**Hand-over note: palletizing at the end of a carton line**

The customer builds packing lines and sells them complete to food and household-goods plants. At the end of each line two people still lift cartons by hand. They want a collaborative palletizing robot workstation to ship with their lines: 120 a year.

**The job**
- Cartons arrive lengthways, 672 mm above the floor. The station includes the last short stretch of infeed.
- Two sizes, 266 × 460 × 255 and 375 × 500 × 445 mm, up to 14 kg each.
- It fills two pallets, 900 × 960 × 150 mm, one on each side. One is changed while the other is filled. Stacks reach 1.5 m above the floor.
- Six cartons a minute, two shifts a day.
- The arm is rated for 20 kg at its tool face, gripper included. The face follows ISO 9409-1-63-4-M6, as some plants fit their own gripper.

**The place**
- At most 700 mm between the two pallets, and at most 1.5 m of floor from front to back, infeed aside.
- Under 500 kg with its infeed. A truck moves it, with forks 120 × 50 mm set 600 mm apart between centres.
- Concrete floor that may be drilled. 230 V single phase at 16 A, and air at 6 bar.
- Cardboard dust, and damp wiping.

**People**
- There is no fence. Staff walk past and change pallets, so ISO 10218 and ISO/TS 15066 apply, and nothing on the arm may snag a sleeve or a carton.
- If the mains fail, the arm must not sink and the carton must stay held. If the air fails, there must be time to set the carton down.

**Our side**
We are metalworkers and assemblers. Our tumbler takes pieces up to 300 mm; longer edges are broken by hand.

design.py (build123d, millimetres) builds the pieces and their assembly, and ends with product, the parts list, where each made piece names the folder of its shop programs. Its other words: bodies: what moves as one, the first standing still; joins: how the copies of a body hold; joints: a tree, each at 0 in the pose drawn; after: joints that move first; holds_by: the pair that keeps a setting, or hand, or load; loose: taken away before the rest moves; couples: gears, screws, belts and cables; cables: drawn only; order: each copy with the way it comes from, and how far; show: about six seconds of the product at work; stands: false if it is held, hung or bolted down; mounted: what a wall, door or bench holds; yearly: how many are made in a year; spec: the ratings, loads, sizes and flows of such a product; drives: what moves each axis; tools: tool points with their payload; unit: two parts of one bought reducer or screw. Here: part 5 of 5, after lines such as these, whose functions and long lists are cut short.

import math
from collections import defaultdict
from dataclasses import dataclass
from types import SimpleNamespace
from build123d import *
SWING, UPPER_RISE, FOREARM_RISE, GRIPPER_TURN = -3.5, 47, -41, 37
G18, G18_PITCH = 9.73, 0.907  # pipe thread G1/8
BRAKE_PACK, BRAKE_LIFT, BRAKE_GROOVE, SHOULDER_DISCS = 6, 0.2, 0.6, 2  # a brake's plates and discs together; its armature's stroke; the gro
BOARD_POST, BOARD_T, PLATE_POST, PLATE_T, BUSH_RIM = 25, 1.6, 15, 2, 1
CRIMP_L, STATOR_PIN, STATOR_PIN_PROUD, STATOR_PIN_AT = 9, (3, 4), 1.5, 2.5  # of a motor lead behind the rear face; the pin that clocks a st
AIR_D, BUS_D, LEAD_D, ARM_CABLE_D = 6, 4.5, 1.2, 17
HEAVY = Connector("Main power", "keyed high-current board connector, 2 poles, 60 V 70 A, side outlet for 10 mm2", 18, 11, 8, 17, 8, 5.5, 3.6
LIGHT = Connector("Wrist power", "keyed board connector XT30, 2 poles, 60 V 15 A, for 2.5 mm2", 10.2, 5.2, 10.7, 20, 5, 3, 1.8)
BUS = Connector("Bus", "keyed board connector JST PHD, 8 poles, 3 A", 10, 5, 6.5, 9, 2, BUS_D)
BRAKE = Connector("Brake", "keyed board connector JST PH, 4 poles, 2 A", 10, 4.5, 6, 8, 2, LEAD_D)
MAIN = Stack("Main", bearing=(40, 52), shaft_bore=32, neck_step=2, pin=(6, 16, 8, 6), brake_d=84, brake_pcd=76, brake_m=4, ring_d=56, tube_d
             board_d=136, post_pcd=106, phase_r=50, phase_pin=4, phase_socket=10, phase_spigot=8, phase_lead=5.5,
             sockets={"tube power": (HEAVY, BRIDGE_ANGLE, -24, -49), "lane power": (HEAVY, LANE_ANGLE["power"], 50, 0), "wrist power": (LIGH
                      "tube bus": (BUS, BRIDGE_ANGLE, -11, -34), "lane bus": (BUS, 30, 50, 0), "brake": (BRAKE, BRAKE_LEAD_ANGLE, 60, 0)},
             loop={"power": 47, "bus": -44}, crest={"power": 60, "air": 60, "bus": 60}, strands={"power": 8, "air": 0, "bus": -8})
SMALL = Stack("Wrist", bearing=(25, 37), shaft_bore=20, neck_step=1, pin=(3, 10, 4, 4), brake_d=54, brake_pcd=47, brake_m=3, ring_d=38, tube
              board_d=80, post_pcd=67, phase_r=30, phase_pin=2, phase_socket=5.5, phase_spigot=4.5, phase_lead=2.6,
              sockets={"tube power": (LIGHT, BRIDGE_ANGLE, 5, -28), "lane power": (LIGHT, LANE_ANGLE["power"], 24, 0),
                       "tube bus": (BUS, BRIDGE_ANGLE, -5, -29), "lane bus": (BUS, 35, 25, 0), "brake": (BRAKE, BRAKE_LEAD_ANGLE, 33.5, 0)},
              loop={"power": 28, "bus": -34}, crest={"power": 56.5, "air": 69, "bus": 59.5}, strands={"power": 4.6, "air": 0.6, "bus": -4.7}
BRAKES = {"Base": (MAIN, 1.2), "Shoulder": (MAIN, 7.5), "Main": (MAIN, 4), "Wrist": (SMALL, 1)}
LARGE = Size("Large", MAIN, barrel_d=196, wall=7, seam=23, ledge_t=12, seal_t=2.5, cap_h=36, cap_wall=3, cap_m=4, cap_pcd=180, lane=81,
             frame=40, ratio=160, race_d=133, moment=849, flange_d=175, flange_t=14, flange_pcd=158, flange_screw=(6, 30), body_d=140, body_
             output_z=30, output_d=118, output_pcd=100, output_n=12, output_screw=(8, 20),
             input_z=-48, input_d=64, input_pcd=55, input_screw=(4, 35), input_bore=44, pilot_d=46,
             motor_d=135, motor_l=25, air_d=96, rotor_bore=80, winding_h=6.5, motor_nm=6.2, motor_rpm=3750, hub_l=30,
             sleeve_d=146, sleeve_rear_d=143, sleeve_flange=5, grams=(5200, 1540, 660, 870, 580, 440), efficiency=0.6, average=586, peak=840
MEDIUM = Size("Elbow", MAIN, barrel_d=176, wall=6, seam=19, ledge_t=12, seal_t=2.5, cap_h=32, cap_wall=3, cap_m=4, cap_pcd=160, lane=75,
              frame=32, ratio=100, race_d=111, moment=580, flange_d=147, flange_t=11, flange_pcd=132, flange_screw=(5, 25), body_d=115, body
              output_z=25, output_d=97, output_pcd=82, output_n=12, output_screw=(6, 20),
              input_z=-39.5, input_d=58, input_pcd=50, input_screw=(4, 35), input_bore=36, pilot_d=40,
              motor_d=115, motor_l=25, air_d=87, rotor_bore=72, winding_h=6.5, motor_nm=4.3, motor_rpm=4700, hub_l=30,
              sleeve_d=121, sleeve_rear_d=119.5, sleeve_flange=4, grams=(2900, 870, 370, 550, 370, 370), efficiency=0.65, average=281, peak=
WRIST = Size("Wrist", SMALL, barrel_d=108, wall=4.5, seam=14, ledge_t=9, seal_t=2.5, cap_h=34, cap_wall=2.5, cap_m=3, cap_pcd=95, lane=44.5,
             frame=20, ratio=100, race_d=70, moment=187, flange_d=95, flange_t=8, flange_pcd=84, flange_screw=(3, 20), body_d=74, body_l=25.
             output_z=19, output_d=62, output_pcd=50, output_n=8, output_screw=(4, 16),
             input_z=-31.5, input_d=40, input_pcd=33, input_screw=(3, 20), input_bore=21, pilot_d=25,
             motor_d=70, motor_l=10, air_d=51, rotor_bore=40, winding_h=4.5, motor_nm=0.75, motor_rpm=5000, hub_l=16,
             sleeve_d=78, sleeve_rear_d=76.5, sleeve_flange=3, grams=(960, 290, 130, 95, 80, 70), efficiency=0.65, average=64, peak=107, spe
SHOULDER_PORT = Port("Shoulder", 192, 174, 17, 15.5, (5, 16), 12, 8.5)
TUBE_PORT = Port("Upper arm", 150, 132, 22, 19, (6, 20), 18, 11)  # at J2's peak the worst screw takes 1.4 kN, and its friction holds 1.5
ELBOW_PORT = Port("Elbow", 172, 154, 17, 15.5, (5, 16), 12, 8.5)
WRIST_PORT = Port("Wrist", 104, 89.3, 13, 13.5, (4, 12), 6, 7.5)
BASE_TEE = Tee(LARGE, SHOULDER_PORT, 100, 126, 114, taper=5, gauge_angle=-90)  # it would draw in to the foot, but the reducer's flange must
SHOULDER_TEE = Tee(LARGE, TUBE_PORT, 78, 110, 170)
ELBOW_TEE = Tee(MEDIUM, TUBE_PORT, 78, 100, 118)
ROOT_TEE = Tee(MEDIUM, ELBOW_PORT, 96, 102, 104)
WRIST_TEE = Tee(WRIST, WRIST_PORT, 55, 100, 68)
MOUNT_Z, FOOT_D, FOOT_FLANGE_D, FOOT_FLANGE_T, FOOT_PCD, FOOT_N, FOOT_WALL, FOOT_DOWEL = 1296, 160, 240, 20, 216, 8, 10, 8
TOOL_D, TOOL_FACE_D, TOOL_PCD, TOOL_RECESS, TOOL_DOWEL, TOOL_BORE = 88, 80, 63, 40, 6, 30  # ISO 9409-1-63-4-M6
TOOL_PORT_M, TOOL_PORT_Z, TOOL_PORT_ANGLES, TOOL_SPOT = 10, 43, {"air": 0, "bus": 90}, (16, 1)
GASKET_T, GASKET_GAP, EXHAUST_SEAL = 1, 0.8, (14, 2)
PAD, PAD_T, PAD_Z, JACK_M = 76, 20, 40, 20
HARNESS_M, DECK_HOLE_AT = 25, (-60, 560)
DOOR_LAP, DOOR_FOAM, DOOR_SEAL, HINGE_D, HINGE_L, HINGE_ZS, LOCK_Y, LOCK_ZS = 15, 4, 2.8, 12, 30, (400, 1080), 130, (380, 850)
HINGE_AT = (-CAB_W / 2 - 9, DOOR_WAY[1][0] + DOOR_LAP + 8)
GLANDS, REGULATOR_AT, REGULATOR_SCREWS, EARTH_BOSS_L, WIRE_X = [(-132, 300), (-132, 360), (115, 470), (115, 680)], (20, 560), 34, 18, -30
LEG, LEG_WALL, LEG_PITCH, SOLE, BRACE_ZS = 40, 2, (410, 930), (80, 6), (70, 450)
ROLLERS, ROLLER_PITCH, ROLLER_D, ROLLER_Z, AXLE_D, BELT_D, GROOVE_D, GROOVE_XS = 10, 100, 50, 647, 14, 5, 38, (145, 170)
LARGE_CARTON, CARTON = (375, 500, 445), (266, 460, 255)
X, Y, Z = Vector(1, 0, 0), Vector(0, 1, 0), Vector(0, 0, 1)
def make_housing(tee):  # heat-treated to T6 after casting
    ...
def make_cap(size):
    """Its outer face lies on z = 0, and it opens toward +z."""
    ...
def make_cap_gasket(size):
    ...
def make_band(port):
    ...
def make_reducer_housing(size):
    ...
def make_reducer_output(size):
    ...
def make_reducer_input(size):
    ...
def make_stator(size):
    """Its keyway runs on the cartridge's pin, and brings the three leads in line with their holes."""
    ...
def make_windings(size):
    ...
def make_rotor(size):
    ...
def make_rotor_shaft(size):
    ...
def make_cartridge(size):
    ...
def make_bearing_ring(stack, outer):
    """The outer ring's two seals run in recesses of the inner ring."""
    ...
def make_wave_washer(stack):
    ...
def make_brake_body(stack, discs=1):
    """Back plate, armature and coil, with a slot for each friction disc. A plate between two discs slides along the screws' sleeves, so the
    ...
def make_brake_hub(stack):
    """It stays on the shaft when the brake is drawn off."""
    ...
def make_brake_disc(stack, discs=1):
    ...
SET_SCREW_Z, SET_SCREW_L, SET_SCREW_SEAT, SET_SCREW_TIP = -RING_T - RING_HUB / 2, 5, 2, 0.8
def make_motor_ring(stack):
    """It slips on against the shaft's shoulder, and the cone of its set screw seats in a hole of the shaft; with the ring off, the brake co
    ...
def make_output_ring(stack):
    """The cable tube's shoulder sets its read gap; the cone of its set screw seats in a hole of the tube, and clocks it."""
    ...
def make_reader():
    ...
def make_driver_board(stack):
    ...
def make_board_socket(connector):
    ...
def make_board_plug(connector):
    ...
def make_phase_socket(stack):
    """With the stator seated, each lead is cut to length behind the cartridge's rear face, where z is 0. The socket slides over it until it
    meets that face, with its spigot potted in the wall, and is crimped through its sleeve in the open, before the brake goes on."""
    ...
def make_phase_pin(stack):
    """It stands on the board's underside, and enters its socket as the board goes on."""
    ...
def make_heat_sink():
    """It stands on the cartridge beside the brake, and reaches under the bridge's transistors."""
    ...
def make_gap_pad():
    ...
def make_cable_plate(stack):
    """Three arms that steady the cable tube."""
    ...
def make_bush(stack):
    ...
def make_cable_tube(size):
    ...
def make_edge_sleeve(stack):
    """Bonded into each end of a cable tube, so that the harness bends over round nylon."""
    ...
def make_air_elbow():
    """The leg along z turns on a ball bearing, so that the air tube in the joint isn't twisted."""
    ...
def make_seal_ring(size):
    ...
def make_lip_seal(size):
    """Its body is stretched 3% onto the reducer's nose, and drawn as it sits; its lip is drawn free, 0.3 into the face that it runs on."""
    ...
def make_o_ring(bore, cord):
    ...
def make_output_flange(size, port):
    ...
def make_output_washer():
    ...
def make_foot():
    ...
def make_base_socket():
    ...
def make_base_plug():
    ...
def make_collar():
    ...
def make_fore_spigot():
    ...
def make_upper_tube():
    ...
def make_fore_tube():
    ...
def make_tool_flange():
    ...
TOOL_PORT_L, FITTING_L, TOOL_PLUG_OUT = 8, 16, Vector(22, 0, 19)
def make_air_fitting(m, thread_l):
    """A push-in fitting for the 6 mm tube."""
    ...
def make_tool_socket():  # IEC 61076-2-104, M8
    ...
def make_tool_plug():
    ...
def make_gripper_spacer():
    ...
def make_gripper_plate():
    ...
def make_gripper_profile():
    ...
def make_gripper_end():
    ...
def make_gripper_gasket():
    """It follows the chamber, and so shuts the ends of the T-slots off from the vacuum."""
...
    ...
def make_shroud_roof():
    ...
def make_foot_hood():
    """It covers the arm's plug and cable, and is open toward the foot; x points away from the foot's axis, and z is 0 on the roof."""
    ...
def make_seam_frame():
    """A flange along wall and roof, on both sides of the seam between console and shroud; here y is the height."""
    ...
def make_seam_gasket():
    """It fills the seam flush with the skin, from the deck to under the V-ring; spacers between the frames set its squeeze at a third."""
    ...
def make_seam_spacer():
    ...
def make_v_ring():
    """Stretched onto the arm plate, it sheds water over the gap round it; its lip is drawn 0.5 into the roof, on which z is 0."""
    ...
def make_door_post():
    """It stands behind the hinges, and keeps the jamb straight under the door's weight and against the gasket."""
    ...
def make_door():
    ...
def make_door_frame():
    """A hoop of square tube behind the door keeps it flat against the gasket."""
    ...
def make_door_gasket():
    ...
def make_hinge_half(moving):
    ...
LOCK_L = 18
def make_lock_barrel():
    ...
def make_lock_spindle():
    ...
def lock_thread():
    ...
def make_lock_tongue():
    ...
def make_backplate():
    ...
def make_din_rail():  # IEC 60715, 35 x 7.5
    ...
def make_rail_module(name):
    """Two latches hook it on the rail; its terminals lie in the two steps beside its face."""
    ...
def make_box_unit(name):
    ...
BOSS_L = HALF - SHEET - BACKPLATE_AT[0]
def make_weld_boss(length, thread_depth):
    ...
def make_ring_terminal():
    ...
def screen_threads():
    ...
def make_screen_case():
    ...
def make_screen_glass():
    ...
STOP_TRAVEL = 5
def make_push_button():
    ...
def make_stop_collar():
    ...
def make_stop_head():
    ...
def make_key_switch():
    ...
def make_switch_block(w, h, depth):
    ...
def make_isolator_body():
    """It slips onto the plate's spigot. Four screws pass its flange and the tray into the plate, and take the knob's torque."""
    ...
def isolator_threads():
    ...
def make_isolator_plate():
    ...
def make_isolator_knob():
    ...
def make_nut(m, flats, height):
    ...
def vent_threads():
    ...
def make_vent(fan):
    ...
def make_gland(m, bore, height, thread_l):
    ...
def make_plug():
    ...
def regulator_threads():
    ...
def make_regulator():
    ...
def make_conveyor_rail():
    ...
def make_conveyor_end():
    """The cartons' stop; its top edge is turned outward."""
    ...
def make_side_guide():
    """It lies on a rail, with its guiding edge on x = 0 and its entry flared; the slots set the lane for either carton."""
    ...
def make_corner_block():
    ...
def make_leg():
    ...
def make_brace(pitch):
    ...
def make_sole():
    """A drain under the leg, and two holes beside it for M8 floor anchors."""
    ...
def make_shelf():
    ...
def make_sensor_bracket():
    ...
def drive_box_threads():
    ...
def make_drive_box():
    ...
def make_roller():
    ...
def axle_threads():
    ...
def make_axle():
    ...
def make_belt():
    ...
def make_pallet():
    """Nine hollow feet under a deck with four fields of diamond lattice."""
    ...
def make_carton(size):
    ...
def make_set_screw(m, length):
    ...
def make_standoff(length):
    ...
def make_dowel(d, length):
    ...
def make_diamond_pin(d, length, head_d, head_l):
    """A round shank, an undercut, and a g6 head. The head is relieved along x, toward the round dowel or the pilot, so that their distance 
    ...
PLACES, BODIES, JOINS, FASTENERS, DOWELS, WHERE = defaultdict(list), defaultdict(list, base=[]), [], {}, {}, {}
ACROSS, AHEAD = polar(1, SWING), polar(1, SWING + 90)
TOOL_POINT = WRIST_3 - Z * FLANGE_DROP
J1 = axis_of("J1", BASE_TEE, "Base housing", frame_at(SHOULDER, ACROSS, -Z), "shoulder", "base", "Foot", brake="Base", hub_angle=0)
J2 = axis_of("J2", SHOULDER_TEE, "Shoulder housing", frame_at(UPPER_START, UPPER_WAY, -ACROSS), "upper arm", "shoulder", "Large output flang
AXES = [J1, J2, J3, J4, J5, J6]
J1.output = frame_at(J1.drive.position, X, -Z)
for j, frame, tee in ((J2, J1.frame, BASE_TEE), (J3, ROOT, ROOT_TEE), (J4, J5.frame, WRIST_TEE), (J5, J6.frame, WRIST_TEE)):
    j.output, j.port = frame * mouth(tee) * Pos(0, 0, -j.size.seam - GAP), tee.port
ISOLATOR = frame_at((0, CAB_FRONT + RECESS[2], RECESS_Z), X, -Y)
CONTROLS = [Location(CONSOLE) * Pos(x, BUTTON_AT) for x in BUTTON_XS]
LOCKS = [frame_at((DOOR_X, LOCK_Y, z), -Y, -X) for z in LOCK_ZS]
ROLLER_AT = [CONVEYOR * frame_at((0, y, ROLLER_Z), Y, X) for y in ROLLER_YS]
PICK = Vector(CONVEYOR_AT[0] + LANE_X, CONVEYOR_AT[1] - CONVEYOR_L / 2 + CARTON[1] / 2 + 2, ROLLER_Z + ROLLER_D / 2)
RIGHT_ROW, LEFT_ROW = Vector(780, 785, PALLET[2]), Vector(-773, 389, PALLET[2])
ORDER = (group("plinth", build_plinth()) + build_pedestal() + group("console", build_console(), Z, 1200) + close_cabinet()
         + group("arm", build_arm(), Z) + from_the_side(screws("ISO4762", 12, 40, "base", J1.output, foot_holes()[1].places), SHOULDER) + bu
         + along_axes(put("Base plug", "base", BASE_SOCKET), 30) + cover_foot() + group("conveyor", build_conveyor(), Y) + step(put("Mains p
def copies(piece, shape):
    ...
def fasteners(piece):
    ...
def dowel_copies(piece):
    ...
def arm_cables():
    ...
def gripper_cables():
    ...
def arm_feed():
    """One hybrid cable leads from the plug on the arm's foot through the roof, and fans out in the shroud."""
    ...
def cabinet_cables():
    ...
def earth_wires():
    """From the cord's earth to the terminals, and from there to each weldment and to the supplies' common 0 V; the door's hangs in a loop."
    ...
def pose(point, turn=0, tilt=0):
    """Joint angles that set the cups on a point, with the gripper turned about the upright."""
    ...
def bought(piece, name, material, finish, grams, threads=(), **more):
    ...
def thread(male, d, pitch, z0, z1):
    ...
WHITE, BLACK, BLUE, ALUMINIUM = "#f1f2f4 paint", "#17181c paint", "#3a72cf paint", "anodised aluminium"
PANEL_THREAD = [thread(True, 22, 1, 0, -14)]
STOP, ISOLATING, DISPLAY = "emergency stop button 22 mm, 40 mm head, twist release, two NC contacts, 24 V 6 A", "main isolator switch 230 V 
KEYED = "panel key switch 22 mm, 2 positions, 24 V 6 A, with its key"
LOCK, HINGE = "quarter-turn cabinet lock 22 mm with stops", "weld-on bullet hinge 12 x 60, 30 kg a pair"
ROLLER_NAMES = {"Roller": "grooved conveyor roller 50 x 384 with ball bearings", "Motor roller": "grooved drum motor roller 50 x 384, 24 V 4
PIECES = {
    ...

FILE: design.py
    **bought("Touchscreen", DISPLAY, "aluminium", WHITE, 2100, screen_threads().threads()), **bought("Touchscreen glass", DISPLAY, "glass", "#0b0c0e plastic", 220),
    **bought("Key switch", KEYED, "zinc", "chrome", 60, PANEL_THREAD),
    **bought("Stop collar", STOP, "PA6", "#f2a81d plastic", 15, PANEL_THREAD), **bought("Stop head", STOP, "PA6", "#a8161f plastic", 18),
    **bought("Key contacts", KEYED, "PA6", "black plastic", 35, [thread(False, 22, 1, 0, -13)]), **bought("Stop contacts", STOP, "PA6", "black plastic", 40, [thread(False, 22, 1, 0, -13)]),
    **bought("Mains plug", "industrial mains plug 230 V 16 A, three pins", "PA6", "blue plastic", 140),
    **bought("Push button", "stainless push button 22 mm, 24 V, 1 NO", "stainless steel", "stainless steel", 35, PANEL_THREAD),
    **bought("Brake release button", "hold-to-run push button 22 mm, 24 V 6 A, 2 NO", "stainless steel", "stainless steel", 35, PANEL_THREAD),
    **bought("Panel nut", "panel nut M22 x 1", "brass", "nickel", 6, [thread(False, 22, 1, 0, 4)]),
    **bought("Isolator plate", ISOLATING + ", handle", "PA6", "#e8d929 plastic", 40, isolator_threads().threads()), **bought("Isolator knob", ISOLATING + ", handle", "PA6", "#8f1519 plastic", 25),
    **bought("Isolator body", ISOLATING + ", switch block", "PA6-GF30 V0", "black plastic", 170),
    **bought("Filter fan", "louvred filter fan 200 x 226, 24 V 8 W", "ABS V0", "#e4e4e2 plastic", 750, vent_threads().threads()),
    **bought("Outlet filter", "louvred outlet filter 200 x 226", "ABS V0", "#e4e4e2 plastic", 330, vent_threads().threads()),
    **bought("Hinge pin", HINGE + ", pin half", "steel", WHITE, 36), **bought("Hinge socket", HINGE + ", socket half", "steel", WHITE, 32),
    **bought("Lock barrel", LOCK, "zinc", "chrome", 45, [thread(True, 22, 1, 0, -LOCK_L)]), **bought("Lock spindle", LOCK, "zinc", "chrome", 16, lock_thread().threads()),
    **bought("Lock tongue", "cranked lock tongue 42", "steel", "zinc steel", 25),
    **bought("Cable gland", "cable gland M20 x 1.5 with reducing seal, cable 5 to 10 mm", "PA6", "black plastic", 12, [thread(True, 20, 1.5, 0, -9)]),
    **bought("Harness gland", "cable gland M25 x 1.5 with two-hole seal", "PA6", "black plastic", 18, [thread(True, HARNESS_M, 1.5, 0, -10)]),
    **bought("Gland nut", "gland lock nut M20 x 1.5", "PA6", "black plastic", 2, [thread(False, 20, 1.5, 0, 5)]),
    **bought("Arm cable gland", "cable gland M25 x 1.5, cable 13 to 18 mm", "PA6", "light grey plastic", 18, [thread(True, HARNESS_M, 1.5, 0, -10)]),
    **bought("Arm gland nut", "gland lock nut M25 x 1.5", "PA6", "black plastic", 3, [thread(False, HARNESS_M, 1.5, 0, 6)]),
    **bought("Filter regulator", "air filter-regulator G1/4 with venting lock-out valve, gauge and pressure switch, 6 bar", "aluminium", "dark grey paint", 620, regulator_threads().threads()),
    **bought("Conveyor drive box", "steel enclosure with three cable glands and the drum motor's driver, 24 V", "steel", BLUE, 4500, drive_box_threads().threads()),
    **{k: v for piece, name in ROLLER_NAMES.items() for k, v in {**bought(piece, name, "steel", "zinc steel", 750 if piece == "Roller" else 1700),
                                                                 **bought(f"{piece} axle", name, "steel", "steel", 450, axle_threads().threads())}.items()},
    **bought("Roller belt", "round belt 5 x 305, fitted 10% longer", "TPU", "green rubber", 7),
    **bought("Pallet", "nine-foot plastic pallet", "HDPE", "#3f7fe6 plastic", 6000, prop=True),
    **{k: v for piece, size in (("Large carton", LARGE_CARTON), ("Carton", CARTON))
       for k, v in bought(piece, "carton {} x {} x {}".format(*size), "card", "#b8946a paint", 900 if size is LARGE_CARTON else 400, prop=True).items()},
}

if __name__ == "__main__":
    assembly = Compound(children=[
        *copies("Plinth deck", make_deck()),  # Plinth deck
        *copies("Plinth side", make_plinth_side()),  # Plinth side
        *copies("Plinth end", make_plinth_end()),  # Plinth end
        *copies("Fork tube", make_fork_tube()),  # Fork tube
        *copies("Foot pad", make_foot_pad()),  # Foot pad
        *copies("Deck doubler", make_deck_doubler()),  # Deck doubler
        *copies("Pallet stop", make_pallet_stop()),  # Pallet stop
        *copies("Levelling foot", make_levelling_foot()),  # Levelling foot
        *copies("Foot lock nut", make_nut(JACK_M, 30, 10)),  # Foot lock nut
        *copies("Sensor", make_sensor()),  # Sensor
        *copies("Pedestal base", make_post_base()),  # Pedestal base
        *copies("Pedestal tube", make_post()),  # Pedestal tube
        *copies("Gusset", make_gusset()),  # Gusset
        *copies("Arm plate", make_arm_plate()),  # Arm plate
        *copies("Foot dowel", make_dowel(FOOT_DOWEL, 20)),  # Foot dowel
        *copies("Foot diamond pin", make_diamond_pin(FOOT_DOWEL, 20, FOOT_DOWEL, 10)),  # Foot diamond pin
        *copies("Console front", make_console_front()),  # Console front
        *copies("Console right side", make_console_side(True)),  # Console right side
        *copies("Console left side", make_console_side(False)),  # Console left side
        *copies("Console top", make_console_top()),  # Console top
        *copies("Recess tray", make_recess()),  # Recess tray
        *copies("Lifting lug", make_lug()),  # Lifting lug
        *copies("Weld boss", make_weld_boss(BOSS_L, 16)),  # Weld boss
        *copies("Earth boss", make_weld_boss(EARTH_BOSS_L, 12.5)),  # Earth boss
        *copies("Ring terminal", make_ring_terminal()),  # Ring terminal
        *copies("Shroud side", make_shroud_side()),  # Shroud side
        *copies("Shroud back", make_shroud_back()),  # Shroud back
        *copies("Shroud roof", make_shroud_roof()),  # Shroud roof
        *copies("Foot hood", make_foot_hood()),  # Foot hood
        *copies("Seam frame", make_seam_frame()),  # Seam frame
        *copies("Seam gasket", make_seam_gasket()),  # Seam gasket
        *copies("Seam spacer", make_seam_spacer()),  # Seam spacer
        *copies("Weld nut", make_nut(6, 11, 5)),  # Weld nut
        *copies("V-ring", make_v_ring()),  # V-ring
        *copies("Door post", make_door_post()),  # Door post
        *copies("Door", make_door()),  # Door
        *copies("Door frame", make_door_frame()),  # Door frame
        *copies("Door gasket", make_door_gasket()),  # Door gasket
        *copies("Hinge pin", make_hinge_half(False)),  # Hinge pin
        *copies("Hinge socket", make_hinge_half(True)),  # Hinge socket
        *copies("Lock barrel", make_lock_barrel()),  # Lock barrel
        *copies("Lock spindle", make_lock_spindle()),  # Lock spindle
        *copies("Lock tongue", make_lock_tongue()),  # Lock tongue
        *copies("Touchscreen", make_screen_case()),  # Touchscreen
        *copies("Touchscreen glass", make_screen_glass()),  # Touchscreen glass
        *copies("Key switch", make_key_switch()),  # Key switch
        *copies("Stop collar", make_stop_collar()),  # Stop collar
        *copies("Stop head", make_stop_head()),  # Stop head
        *copies("Key contacts", make_switch_block(30, 36, 45)),  # Key contacts
        *copies("Stop contacts", make_switch_block(30, 40, 45)),  # Stop contacts
        *copies("Push button", make_push_button()),  # Push button
        *copies("Brake release button", make_push_button()),  # Brake release button
        *copies("Panel nut", make_nut(22, 26, 4)),  # Panel nut
        *copies("Isolator plate", make_isolator_plate()),  # Isolator plate
        *copies("Isolator knob", make_isolator_knob()),  # Isolator knob
        *copies("Isolator body", make_isolator_body()),  # Isolator body
        *copies("Filter fan", make_vent(True)),  # Filter fan
        *copies("Outlet filter", make_vent(False)),  # Outlet filter
        *copies("Cable gland", make_gland(20, 10.5, 27, 9)),  # Cable gland
        *copies("Harness gland", make_gland(HARNESS_M, 17, 30, 10)),  # Harness gland
        *copies("Gland nut", make_nut(20, 26, 5)),  # Gland nut
        *copies("Arm cable gland", make_gland(HARNESS_M, ARM_CABLE_D, 30, 10)),  # Arm cable gland
        *copies("Arm gland nut", make_nut(HARNESS_M, 32, 6)),  # Arm gland nut
        *copies("Mains plug", make_plug()),  # Mains plug
        *copies("Filter regulator", make_regulator()),  # Filter regulator
        *copies("Backplate", make_backplate()),  # Backplate
        *copies("DIN rail", make_din_rail()),  # DIN rail
        *copies("Rail nut", make_nut(4, 7, 5)),  # Rail nut
        *copies("Drive supply", make_box_unit("Drive supply")),  # Drive supply
        *copies("Robot controller", make_box_unit("Robot controller")),  # Robot controller
        *copies("Breaker", make_rail_module("Breaker")),  # Breaker
        *copies("Mains filter", make_rail_module("Mains filter")),  # Mains filter
        *copies("Control supply", make_rail_module("Control supply")),  # Control supply
        *copies("Drive breaker", make_rail_module("Drive breaker")),  # Drive breaker
        *copies("Earth terminals", make_rail_module("Earth terminals")),  # Earth terminals
        *copies("Contactor", make_rail_module("Contactor")),  # Contactor
        *copies("Inrush limiter", make_rail_module("Inrush limiter")),  # Inrush limiter
        *copies("Safety relay", make_rail_module("Safety relay")),  # Safety relay
        *copies("PLC", make_rail_module("PLC")),  # PLC
        *copies("Terminal block", make_rail_module("Terminal block")),  # Terminal block
        *copies("Conveyor terminals", make_rail_module("Conveyor terminals")),  # Conveyor terminals
        *copies("Brake chopper", make_rail_module("Brake chopper")),  # Brake chopper
        *copies("Foot", make_foot()),  # Foot
        *copies("Base socket", make_base_socket()),  # Base socket
        *copies("Base plug", make_base_plug()),  # Base plug
        *copies("Base housing", make_housing(BASE_TEE)),  # Base housing
        *copies("Shoulder housing", make_housing(SHOULDER_TEE)),  # Shoulder housing
        *copies("Elbow housing", make_housing(ELBOW_TEE)),  # Elbow housing
        *copies("Forearm root", make_housing(ROOT_TEE)),  # Forearm root
        *copies("Wrist housing", make_housing(WRIST_TEE)),  # Wrist housing
        *copies("Tube collar", make_collar()),  # Tube collar
        *copies("Upper arm tube", make_upper_tube()),  # Upper arm tube
        *copies("Forearm tube", make_fore_tube()),  # Forearm tube
        *copies("Forearm spigot", make_fore_spigot()),  # Forearm spigot
        *copies("Shoulder band", make_band(SHOULDER_PORT)),  # Shoulder band
        *copies("Upper arm band", make_band(TUBE_PORT)),  # Upper arm band
        *copies("Elbow band", make_band(ELBOW_PORT)),  # Elbow band
        *copies("Wrist band", make_band(WRIST_PORT)),  # Wrist band
        *copies("Large cap", make_cap(LARGE)),  # Large cap
        *copies("Large cap gasket", make_cap_gasket(LARGE)),  # Large cap gasket
        *copies("Large reducer housing", make_reducer_housing(LARGE)),  # Large reducer housing
        *copies("Large reducer output", make_reducer_output(LARGE)),  # Large reducer output
        *copies("Large reducer input", make_reducer_input(LARGE)),  # Large reducer input
        *copies("Large stator", make_stator(LARGE)),  # Large stator
        *copies("Large windings", make_windings(LARGE)),  # Large windings
        *copies("Large rotor", make_rotor(LARGE)),  # Large rotor
        *copies("Large rotor shaft", make_rotor_shaft(LARGE)),  # Large rotor shaft
        *copies("Large cartridge", make_cartridge(LARGE)),  # Large cartridge
        *copies("Large cable tube", make_cable_tube(LARGE)),  # Large cable tube
        *copies("Large seal ring", make_seal_ring(LARGE)),  # Large seal ring
        *copies("Large lip seal", make_lip_seal(LARGE)),  # Large lip seal
        *copies("Large output flange", make_output_flange(LARGE, SHOULDER_PORT)),  # Large output flange
        *copies("Output washer", make_output_washer()),  # Output washer
        *copies("Elbow cap", make_cap(MEDIUM)),  # Elbow cap
        *copies("Elbow cap gasket", make_cap_gasket(MEDIUM)),  # Elbow cap gasket
        *copies("Elbow reducer housing", make_reducer_housing(MEDIUM)),  # Elbow reducer housing
        *copies("Elbow reducer output", make_reducer_output(MEDIUM)),  # Elbow reducer output
        *copies("Elbow reducer input", make_reducer_input(MEDIUM)),  # Elbow reducer input
        *copies("Elbow stator", make_stator(MEDIUM)),  # Elbow stator
        *copies("Elbow windings", make_windings(MEDIUM)),  # Elbow windings
        *copies("Elbow rotor", make_rotor(MEDIUM)),  # Elbow rotor
        *copies("Elbow rotor shaft", make_rotor_shaft(MEDIUM)),  # Elbow rotor shaft
        *copies("Elbow cartridge", make_cartridge(MEDIUM)),  # Elbow cartridge
        *copies("Elbow cable tube", make_cable_tube(MEDIUM)),  # Elbow cable tube
        *copies("Elbow seal ring", make_seal_ring(MEDIUM)),  # Elbow seal ring
        *copies("Elbow lip seal", make_lip_seal(MEDIUM)),  # Elbow lip seal
        *copies("Elbow output flange", make_output_flange(MEDIUM, ELBOW_PORT)),  # Elbow output flange
        *copies("Wrist cap", make_cap(WRIST)),  # Wrist cap
        *copies("Wrist cap gasket", make_cap_gasket(WRIST)),  # Wrist cap gasket
        *copies("Wrist reducer housing", make_reducer_housing(WRIST)),  # Wrist reducer housing
        *copies("Wrist reducer output", make_reducer_output(WRIST)),  # Wrist reducer output
        *copies("Wrist reducer input", make_reducer_input(WRIST)),  # Wrist reducer input
        *copies("Wrist stator", make_stator(WRIST)),  # Wrist stator
        *copies("Wrist windings", make_windings(WRIST)),  # Wrist windings
        *copies("Wrist rotor", make_rotor(WRIST)),  # Wrist rotor
        *copies("Wrist rotor shaft", make_rotor_shaft(WRIST)),  # Wrist rotor shaft
        *copies("Wrist cartridge", make_cartridge(WRIST)),  # Wrist cartridge
        *copies("Wrist cable tube", make_cable_tube(WRIST)),  # Wrist cable tube
        *copies("Wrist seal ring", make_seal_ring(WRIST)),  # Wrist seal ring
        *copies("Wrist lip seal", make_lip_seal(WRIST)),  # Wrist lip seal
        *copies("Wrist output flange", make_output_flange(WRIST, WRIST_PORT)),  # Wrist output flange
        *copies("Main bearing outer ring", make_bearing_ring(MAIN, True)),  # Main bearing outer ring
        *copies("Main bearing inner ring", make_bearing_ring(MAIN, False)),  # Main bearing inner ring
        *copies("Main wave washer", make_wave_washer(MAIN)),  # Main wave washer
        *copies("Base brake", make_brake_body(MAIN)),  # Base brake
        *copies("Base brake disc", make_brake_disc(MAIN)),  # Base brake disc
        *copies("Main brake hub", make_brake_hub(MAIN)),  # Main brake hub
        *copies("Main brake", make_brake_body(MAIN)),  # Main brake
        *copies("Main brake disc", make_brake_disc(MAIN)),  # Main brake disc
        *copies("Shoulder brake", make_brake_body(MAIN, SHOULDER_DISCS)),  # Shoulder brake
        *copies("Shoulder brake disc", make_brake_disc(MAIN, SHOULDER_DISCS)),  # Shoulder brake disc
        *copies("Main motor encoder ring", make_motor_ring(MAIN)),  # Main motor encoder ring
        *copies("Main output encoder ring", make_output_ring(MAIN)),  # Main output encoder ring
        *copies("Main driver board", make_driver_board(MAIN)),  # Main driver board
        *copies("Main cable plate", make_cable_plate(MAIN)),  # Main cable plate
        *copies("Main tube bush", make_bush(MAIN)),  # Main tube bush
        *copies("Main edge sleeve", make_edge_sleeve(MAIN)),  # Main edge sleeve
        *copies("Main phase socket", make_phase_socket(MAIN)),  # Main phase socket
        *copies("Main phase pin", make_phase_pin(MAIN)),  # Main phase pin
        *copies("Wrist bearing outer ring", make_bearing_ring(SMALL, True)),  # Wrist bearing outer ring
        *copies("Wrist bearing inner ring", make_bearing_ring(SMALL, False)),  # Wrist bearing inner ring
        *copies("Wrist wave washer", make_wave_washer(SMALL)),  # Wrist wave washer
        *copies("Wrist brake hub", make_brake_hub(SMALL)),  # Wrist brake hub
        *copies("Wrist brake", make_brake_body(SMALL)),  # Wrist brake
        *copies("Wrist brake disc", make_brake_disc(SMALL)),  # Wrist brake disc
        *copies("Wrist motor encoder ring", make_motor_ring(SMALL)),  # Wrist motor encoder ring
        *copies("Wrist output encoder ring", make_output_ring(SMALL)),  # Wrist output encoder ring
        *copies("Wrist driver board", make_driver_board(SMALL)),  # Wrist driver board
        *copies("Wrist cable plate", make_cable_plate(SMALL)),  # Wrist cable plate
        *copies("Wrist tube bush", make_bush(SMALL)),  # Wrist tube bush
        *copies("Wrist edge sleeve", make_edge_sleeve(SMALL)),  # Wrist edge sleeve
        *copies("Wrist phase socket", make_phase_socket(SMALL)),  # Wrist phase socket
        *copies("Wrist phase pin", make_phase_pin(SMALL)),  # Wrist phase pin
        *copies("Stator pin", make_dowel(*STATOR_PIN)),  # Stator pin
        *copies("Encoder reader", make_reader()),  # Encoder reader
        *copies("Heat sink", make_heat_sink()),  # Heat sink
        *copies("Gap pad", make_gap_pad()),  # Gap pad
        *copies("Main power socket", make_board_socket(HEAVY)),  # Main power socket
        *copies("Main power plug", make_board_plug(HEAVY)),  # Main power plug
        *copies("Wrist power socket", make_board_socket(LIGHT)),  # Wrist power socket
        *copies("Wrist power plug", make_board_plug(LIGHT)),  # Wrist power plug
        *copies("Bus socket", make_board_socket(BUS)),  # Bus socket
        *copies("Bus plug", make_board_plug(BUS)),  # Bus plug
        *copies("Brake socket", make_board_socket(BRAKE)),  # Brake socket
        *copies("Brake plug", make_board_plug(BRAKE)),  # Brake plug
        *copies("Rotary air elbow", make_air_elbow()),  # Rotary air elbow
        *copies("Standoff M3x25", make_standoff(BOARD_POST)),  # Standoff M3x25
        *copies("Standoff M3x15", make_standoff(PLATE_POST)),  # Standoff M3x15
        *copies("Set screw M3x5", make_set_screw(3, SET_SCREW_L)),  # Set screw M3x5
        *copies("Tool flange", make_tool_flange()),  # Tool flange
        *copies("Tool dowel", make_dowel(TOOL_DOWEL, 16)),  # Tool dowel
        *copies("Tool air port", make_air_fitting(TOOL_PORT_M, TOOL_PORT_L)),  # Tool air port
        *copies("Tool socket", make_tool_socket()),  # Tool socket
        *copies("Tool plug", make_tool_plug()),  # Tool plug
        *copies("Gripper spacer", make_gripper_spacer()),  # Gripper spacer
        *copies("Gripper plate", make_gripper_plate()),  # Gripper plate
        *copies("Gripper profile", make_gripper_profile()),  # Gripper profile
        *copies("Gripper end", make_gripper_end()),  # Gripper end
        *copies("Gripper gasket", make_gripper_gasket()),  # Gripper gasket
        *copies("Slot nut", make_slot_nut()),  # Slot nut
        *copies("Ejector", make_ejector()),  # Ejector
        *copies("Silencer", make_silencer()),  # Silencer
        *copies("Exhaust O-ring", make_o_ring(*EXHAUST_SEAL)),  # Exhaust O-ring
        *copies("Vacuum valve", make_valve()),  # Vacuum valve
        *copies("Vacuum switch", make_vacuum_switch()),  # Vacuum switch
        *copies("Blow-off fitting", make_air_fitting(G18, TOOL_PORT_L)),  # Blow-off fitting
        *copies("Port plug", make_port_plug()),  # Port plug
        *copies("Suction cup", make_cup()),  # Suction cup
        *copies("Conveyor leg", make_leg()),  # Conveyor leg
        *copies("Leg sole", make_sole()),  # Leg sole
        *copies("Cross brace", make_brace(LEG_PITCH[0])),  # Cross brace
        *copies("Side brace", make_brace(LEG_PITCH[1])),  # Side brace
        *copies("Conveyor shelf", make_shelf()),  # Conveyor shelf
        *copies("Conveyor rail", make_conveyor_rail()),  # Conveyor rail
        *copies("Corner block", make_corner_block()),  # Corner block
        *copies("Conveyor end", make_conveyor_end()),  # Conveyor end
        *copies("Side guide", make_side_guide()),  # Side guide
        *copies("Guide nut", make_nut(6, 10, 7)),  # Guide nut
        *copies("Sensor bracket", make_sensor_bracket()),  # Sensor bracket
        *copies("Conveyor drive box", make_drive_box()),  # Conveyor drive box
        *copies("Roller", make_roller()),  # Roller
        *copies("Roller axle", make_axle()),  # Roller axle
        *copies("Motor roller", make_roller()),  # Motor roller
        *copies("Motor roller axle", make_axle()),  # Motor roller axle
        *copies("Roller belt", make_belt()),  # Roller belt
        *copies("Pallet", make_pallet()),  # Pallet
        *copies("Large carton", make_carton(LARGE_CARTON)),  # Large carton
        *copies("Carton", make_carton(CARTON)),  # Carton
        *copies("Main diamond pin", make_diamond_pin(*MAIN.pin)),  # Main diamond pin
        *copies("Wrist diamond pin", make_diamond_pin(*SMALL.pin)),  # Wrist diamond pin
        *dowel_copies("Dowel 6x10"),  # Dowel 6x10
        *dowel_copies("Dowel 6x20"),  # Dowel 6x20
        *fasteners("Countersunk screw M3x30"),  # Countersunk screw M3x30
        *fasteners("Countersunk screw M4x10"),  # Countersunk screw M4x10
        *fasteners("Countersunk screw M4x12"),  # Countersunk screw M4x12
        *fasteners("Countersunk screw M5x16"),  # Countersunk screw M5x16
        *fasteners("Countersunk screw M6x20"),  # Countersunk screw M6x20
        *fasteners("Countersunk screw M6x45"),  # Countersunk screw M6x45
        *fasteners("Cap screw M3x8"),  # Cap screw M3x8
        *fasteners("Cap screw M3x12"),  # Cap screw M3x12
        *fasteners("Cap screw M3x20"),  # Cap screw M3x20
        *fasteners("Cap screw M3x25"),  # Cap screw M3x25
        *fasteners("Cap screw M4x6"),  # Cap screw M4x6
        *fasteners("Cap screw M4x8"),  # Cap screw M4x8
        *fasteners("Cap screw M4x10"),  # Cap screw M4x10
        *fasteners("Cap screw M4x12"),  # Cap screw M4x12
        *fasteners("Cap screw M4x16"),  # Cap screw M4x16
        *fasteners("Cap screw M4x25"),  # Cap screw M4x25
        *fasteners("Cap screw M4x35"),  # Cap screw M4x35
        *fasteners("Cap screw M5x25"),  # Cap screw M5x25
        *fasteners("Cap screw M6x12"),  # Cap screw M6x12
        *fasteners("Cap screw M6x16"),  # Cap screw M6x16
        *fasteners("Cap screw M6x20"),  # Cap screw M6x20
        *fasteners("Cap screw M6x30"),  # Cap screw M6x30
        *fasteners("Cap screw M8x16"),  # Cap screw M8x16
        *fasteners("Cap screw M8x20"),  # Cap screw M8x20
        *fasteners("Cap screw M12x40"),  # Cap screw M12x40
        *fasteners("Cap screw M16x50"),  # Cap screw M16x50
        *fasteners("Button screw M4x10"),  # Button screw M4x10
        *fasteners("Button screw M5x8"),  # Button screw M5x8
        *fasteners("Button screw M5x20"),  # Button screw M5x20
        *fasteners("Button screw M6x12"),  # Button screw M6x12
        *fasteners("Button screw M8x16"),  # Button screw M8x16
    ])

ELBOW_BEND = FOREARM_RISE - UPPER_RISE
TRAVEL = {"J1": (Z, SWING, 360), "J2": (ACROSS, UPPER_RISE - 90, 360), "J3": (ACROSS, ELBOW_BEND, 165), "J4": (ACROSS, -FOREARM_RISE, 360), "J5": (AHEAD, 0, 360), "J6": (Z, GRIPPER_TURN - SWING, 360)}  # axis, angle as drawn, travel each way
CHAIN = ["base", "shoulder", "upper arm", "forearm", "wrist 1", "wrist 2", "tool"]
PICK_TOP, SET_RIGHT = PICK + Z * CARTON[2], RIGHT_ROW + Z * 2 * CARTON[2]
SET_LEFT = LEFT_ROW + Vector(LARGE_CARTON[0] / 2, 0, 2 * LARGE_CARTON[2] + CARTON[2])

product = {
    "name": "Collaborative palletizing station",
    "yearly": 120,
    "pieces": PIECES,

    "bodies": BODIES,
    "joins": JOINS,
    "joints": [
        # Each axis has its whole travel; the controller also keeps the arm off the cabinet and the gripper off the arm, which a range can't say
        *[{"name": j.name, "type": "hinge", "on": CHAIN[k], "moves": CHAIN[k + 1], "at": j.drive.position, "axis": axis, "range": [-travel - drawn, travel - drawn]}
          for k, (j, (axis, drawn, travel)) in enumerate(zip(AXES, TRAVEL.values()))],
        *[{"name": f"{j.name} rotor", "type": "hinge", "on": j.body, "moves": f"{j.name} rotor", "at": j.drive.position, "axis": TRAVEL[j.name][0]} for j in AXES],
        {"name": "door", "type": "hinge", "on": "base", "moves": "door", "at": [*HINGE_AT, HINGE_ZS[0]], "axis": [0, 0, -1], "range": [0, 182], "after": {"lock 1": 90, "lock 2": 90}},
        *[{"name": f"lock {k}", "type": "hinge", "on": "door", "moves": f"lock {k}", "at": at.position, "axis": [1, 0, 0], "range": [0, 90], "holds_by": [f"Lock spindle-{k}", f"Lock barrel-{k}"]}
          for k, at in enumerate(LOCKS, 1)],
        {"name": "stop", "type": "slide", "on": "base", "moves": "stop", "at": CONTROLS[1].position, "axis": -CONSOLE.z_dir, "range": [0, STOP_TRAVEL], "holds_by": ["Stop head-1", "Stop collar-1"]},
        {"name": "isolator", "type": "hinge", "on": "base", "moves": "isolator", "at": ISOLATOR.position, "axis": -Y, "range": [0, 90], "holds_by": ["Isolator knob-1", "Isolator plate-1"]},
        # Pallets and cartons lie loose, and a truck or the arm takes them any way
        *[{"name": body, "type": "slide", "on": "base", "moves": body, "at": WHERE[BODIES[body][0]].position, "axis": way, "range": [0, travel], "loose": True}
          for body, way, travel in (("left pallet", -Y, 1100), ("right pallet", -Y, 1100), ("carton", Z, 100))],
        *[{"name": f"roller {k}", "type": "hinge", "on": "base", "moves": f"roller {k}", "at": at.position, "axis": [1, 0, 0]} for k, at in enumerate(ROLLER_AT, 1)],
    ],
    "couples": [
        *[{"follows": f"{j.name} rotor", "drive": j.name, "ratio": j.size.ratio * (1 if j in (J1, J2) else -1), "between": j.input + j.out, "unit": True} for j in AXES],
        *[{"follows": f"roller {k}", "drive": f"roller {k + 1}", "between": [f"Roller-{k}", BODIES[f"roller {k + 1}"][0]], "belt": f"Roller belt-{k}"} for k in range(ROLLERS - 1, 0, -1)],
    ],
    "drives": [
        # Rated is motor x ratio x efficiency, or the reducer's mean limit if that is less; the boards give the peak's current.
        # With 20 kg, J2 holds 564 N m at the pick point, takes 730 in the lift and 400 as the cycle's root mean square; J3 holds 168, and 265 with the forearm level.
        # Stretched out level, J2 takes 684 N m: the controller lets it pass there at up to 30 degrees a second, but not dwell. J1's crossed rollers bear 849.
        *[{"joint": j.name, "by": j.stator + j.rotor, "rated": j.size.rated, "peak": j.size.peak, "speed": j.size.speed, "brake": True} for j in AXES],
        {"joint": f"roller {ROLLERS}", "by": ["Motor roller axle-1", "Motor roller-1"], "rated": 2, "peak": 6, "speed": 900},
    ],
    "tools": [{"on": "Tool flange-1", "at": TOOL_POINT, "payload_kg": 20}],
    # Mains, 230 V 16 A: three-core cord, gland, isolator, breaker, filter, both supplies; earth terminals lead to console, door, shroud, pedestal and plinth.
    # 48 V, 62 A from the drive supply: 63 A breaker, two contactors in series, inrush limiter, brake chopper, base connector, then two cores from board to board: 10 mm2 with 70 A plugs to J3,
    #   and behind the 15 A fuse on J3's board 2.5 mm2 with XT30 plugs to J6. The controller plans each move within 3000 W, and 700 W for the wrist; a cycle draws under 2000 W.
    # 0 V: one 4 mm2 wire joins the drive supply's minus to the terminal block's 0 V bar, and one joins that bar to earth; there is no other bond, on the boards or elsewhere.
    #   The brakes' 2.7 A and the boards' standby current come back by the 48 V minus core, which no contactor breaks. The bus's 0 V carries only the torque-off inputs and the tool.
    # Each board feeds its motor through three pins, rated and peak 50 and 72 A at J1 and J2, 44 and 68 A at J3, 8 and 18 A in the wrist, and reads each phase by a Kelvin pair from
    #   its shunt into a differential amplifier. Brake and winding thermistor share a four-pole plug, and the two read heads sit on their pads. A second thermistor watches the bridge.
    # Bus cable, from the controller through all boards to the tool socket, valve and vacuum switch: 24 V 1.5 A, 0 V, CAN, two safe-torque-off channels, the brakes' 24 V 2.7 A, screen.
    #   Controller and valve terminate the CAN pair. The 24 V keep the boards alive in a stop. Each board stores its count of turns when it brakes; a gauge in the pairs of 4 mm holes sets each zero anew.
    # 24 V, 10 A from the control supply, by fused ways: controller, bus, PLC, safety relay, touchscreen, fan, three sensors, pressure switch, and, through an auxiliary contact
    #   of each contactor, the conveyor's drive box.
    # The stop button opens both channels of the safety relay. The controller ramps down, at 0.35 g at the carton, which would peel off at 0.73. After 1 s the delayed contacts drop
    #   both contactors, both torque-off channels and the brakes' 24 V: arm and conveyor are without power, the brakes close, the vacuum stays. If the mains fail, there is no ramp,
    #   and J1's light brake stops the swing at 0.32 g at most, while J2's twin-disc brake catches the arm.
    # While the release button on the back is held, it feeds the brakes' 24 V alone; the axis chosen on the screen is let go in short pulses, and can be pushed by hand.
    # Air, 6 bar: lock-out valve, filter-regulator with pressure switch, base connector, a tube with a rotary elbow in each joint, tool port, valve, ejector. Without current the valve
    #   stays open. If the air fails, the ejector's non-return valve keeps the vacuum while the arm sets the carton down. The valve's second way blows the carton off.
    "cables": arm_feed() + arm_cables() + gripper_cables() + cabinet_cables() + earth_wires(),
    "order": ORDER,
    "show": [
        {"move": {**pose(PICK_TOP + Z * 200, 90), f"roller {ROLLERS}": 720}, "seconds": 1},
        {"move": pose(PICK_TOP, 90), "seconds": 0.6},
        {"move": pose(PICK_TOP + Z * 350, 90), "seconds": 0.8},
        {"move": pose(SET_RIGHT + Z * 400, 90), "seconds": 1.6},
        {"move": pose(SET_RIGHT, 90), "seconds": 0.8},
        {"move": pose(SET_RIGHT + Z * 500, 90, 20), "seconds": 0.7},
        {"move": pose(PICK_TOP + Z * 200, 90), "seconds": 1.1},
        {"move": pose(PICK_TOP, 90), "seconds": 0.5},
        {"move": pose(PICK_TOP + Z * 600, 90), "seconds": 1},
        {"move": pose(SET_LEFT + Z * 250, -90), "seconds": 1.9},
        {"move": pose(SET_LEFT, -90), "seconds": 0.7},
    ],
    "stands": False,
    "mounted": [f"{piece}-{k}" for piece in ("Levelling foot", "Leg sole") for k in range(1, 5)],  # by floor anchors, which the site supplies and which are left out
    "spec": {"grams": 416000, "volts": 230, "watts": 2500,
             # J2's brake at the joint, and its stopping angle once shut, from full speed and stretched out with full load: with the gearing's losses, and without
             "brakes": [{"joint": "J2", "newton_metres": BRAKES["Shoulder"][1] * LARGE.ratio, "stop_degrees": [28, 68]}],
             "flows": [{"of": "air", "bar": 0.8, "in": (WHERE["Suction cup-14"] * Pos(0, 0, -10)).position, "out": (WHERE["Silencer-1"] * Pos(0, 0, 10)).position, "bore": 4}]},
}
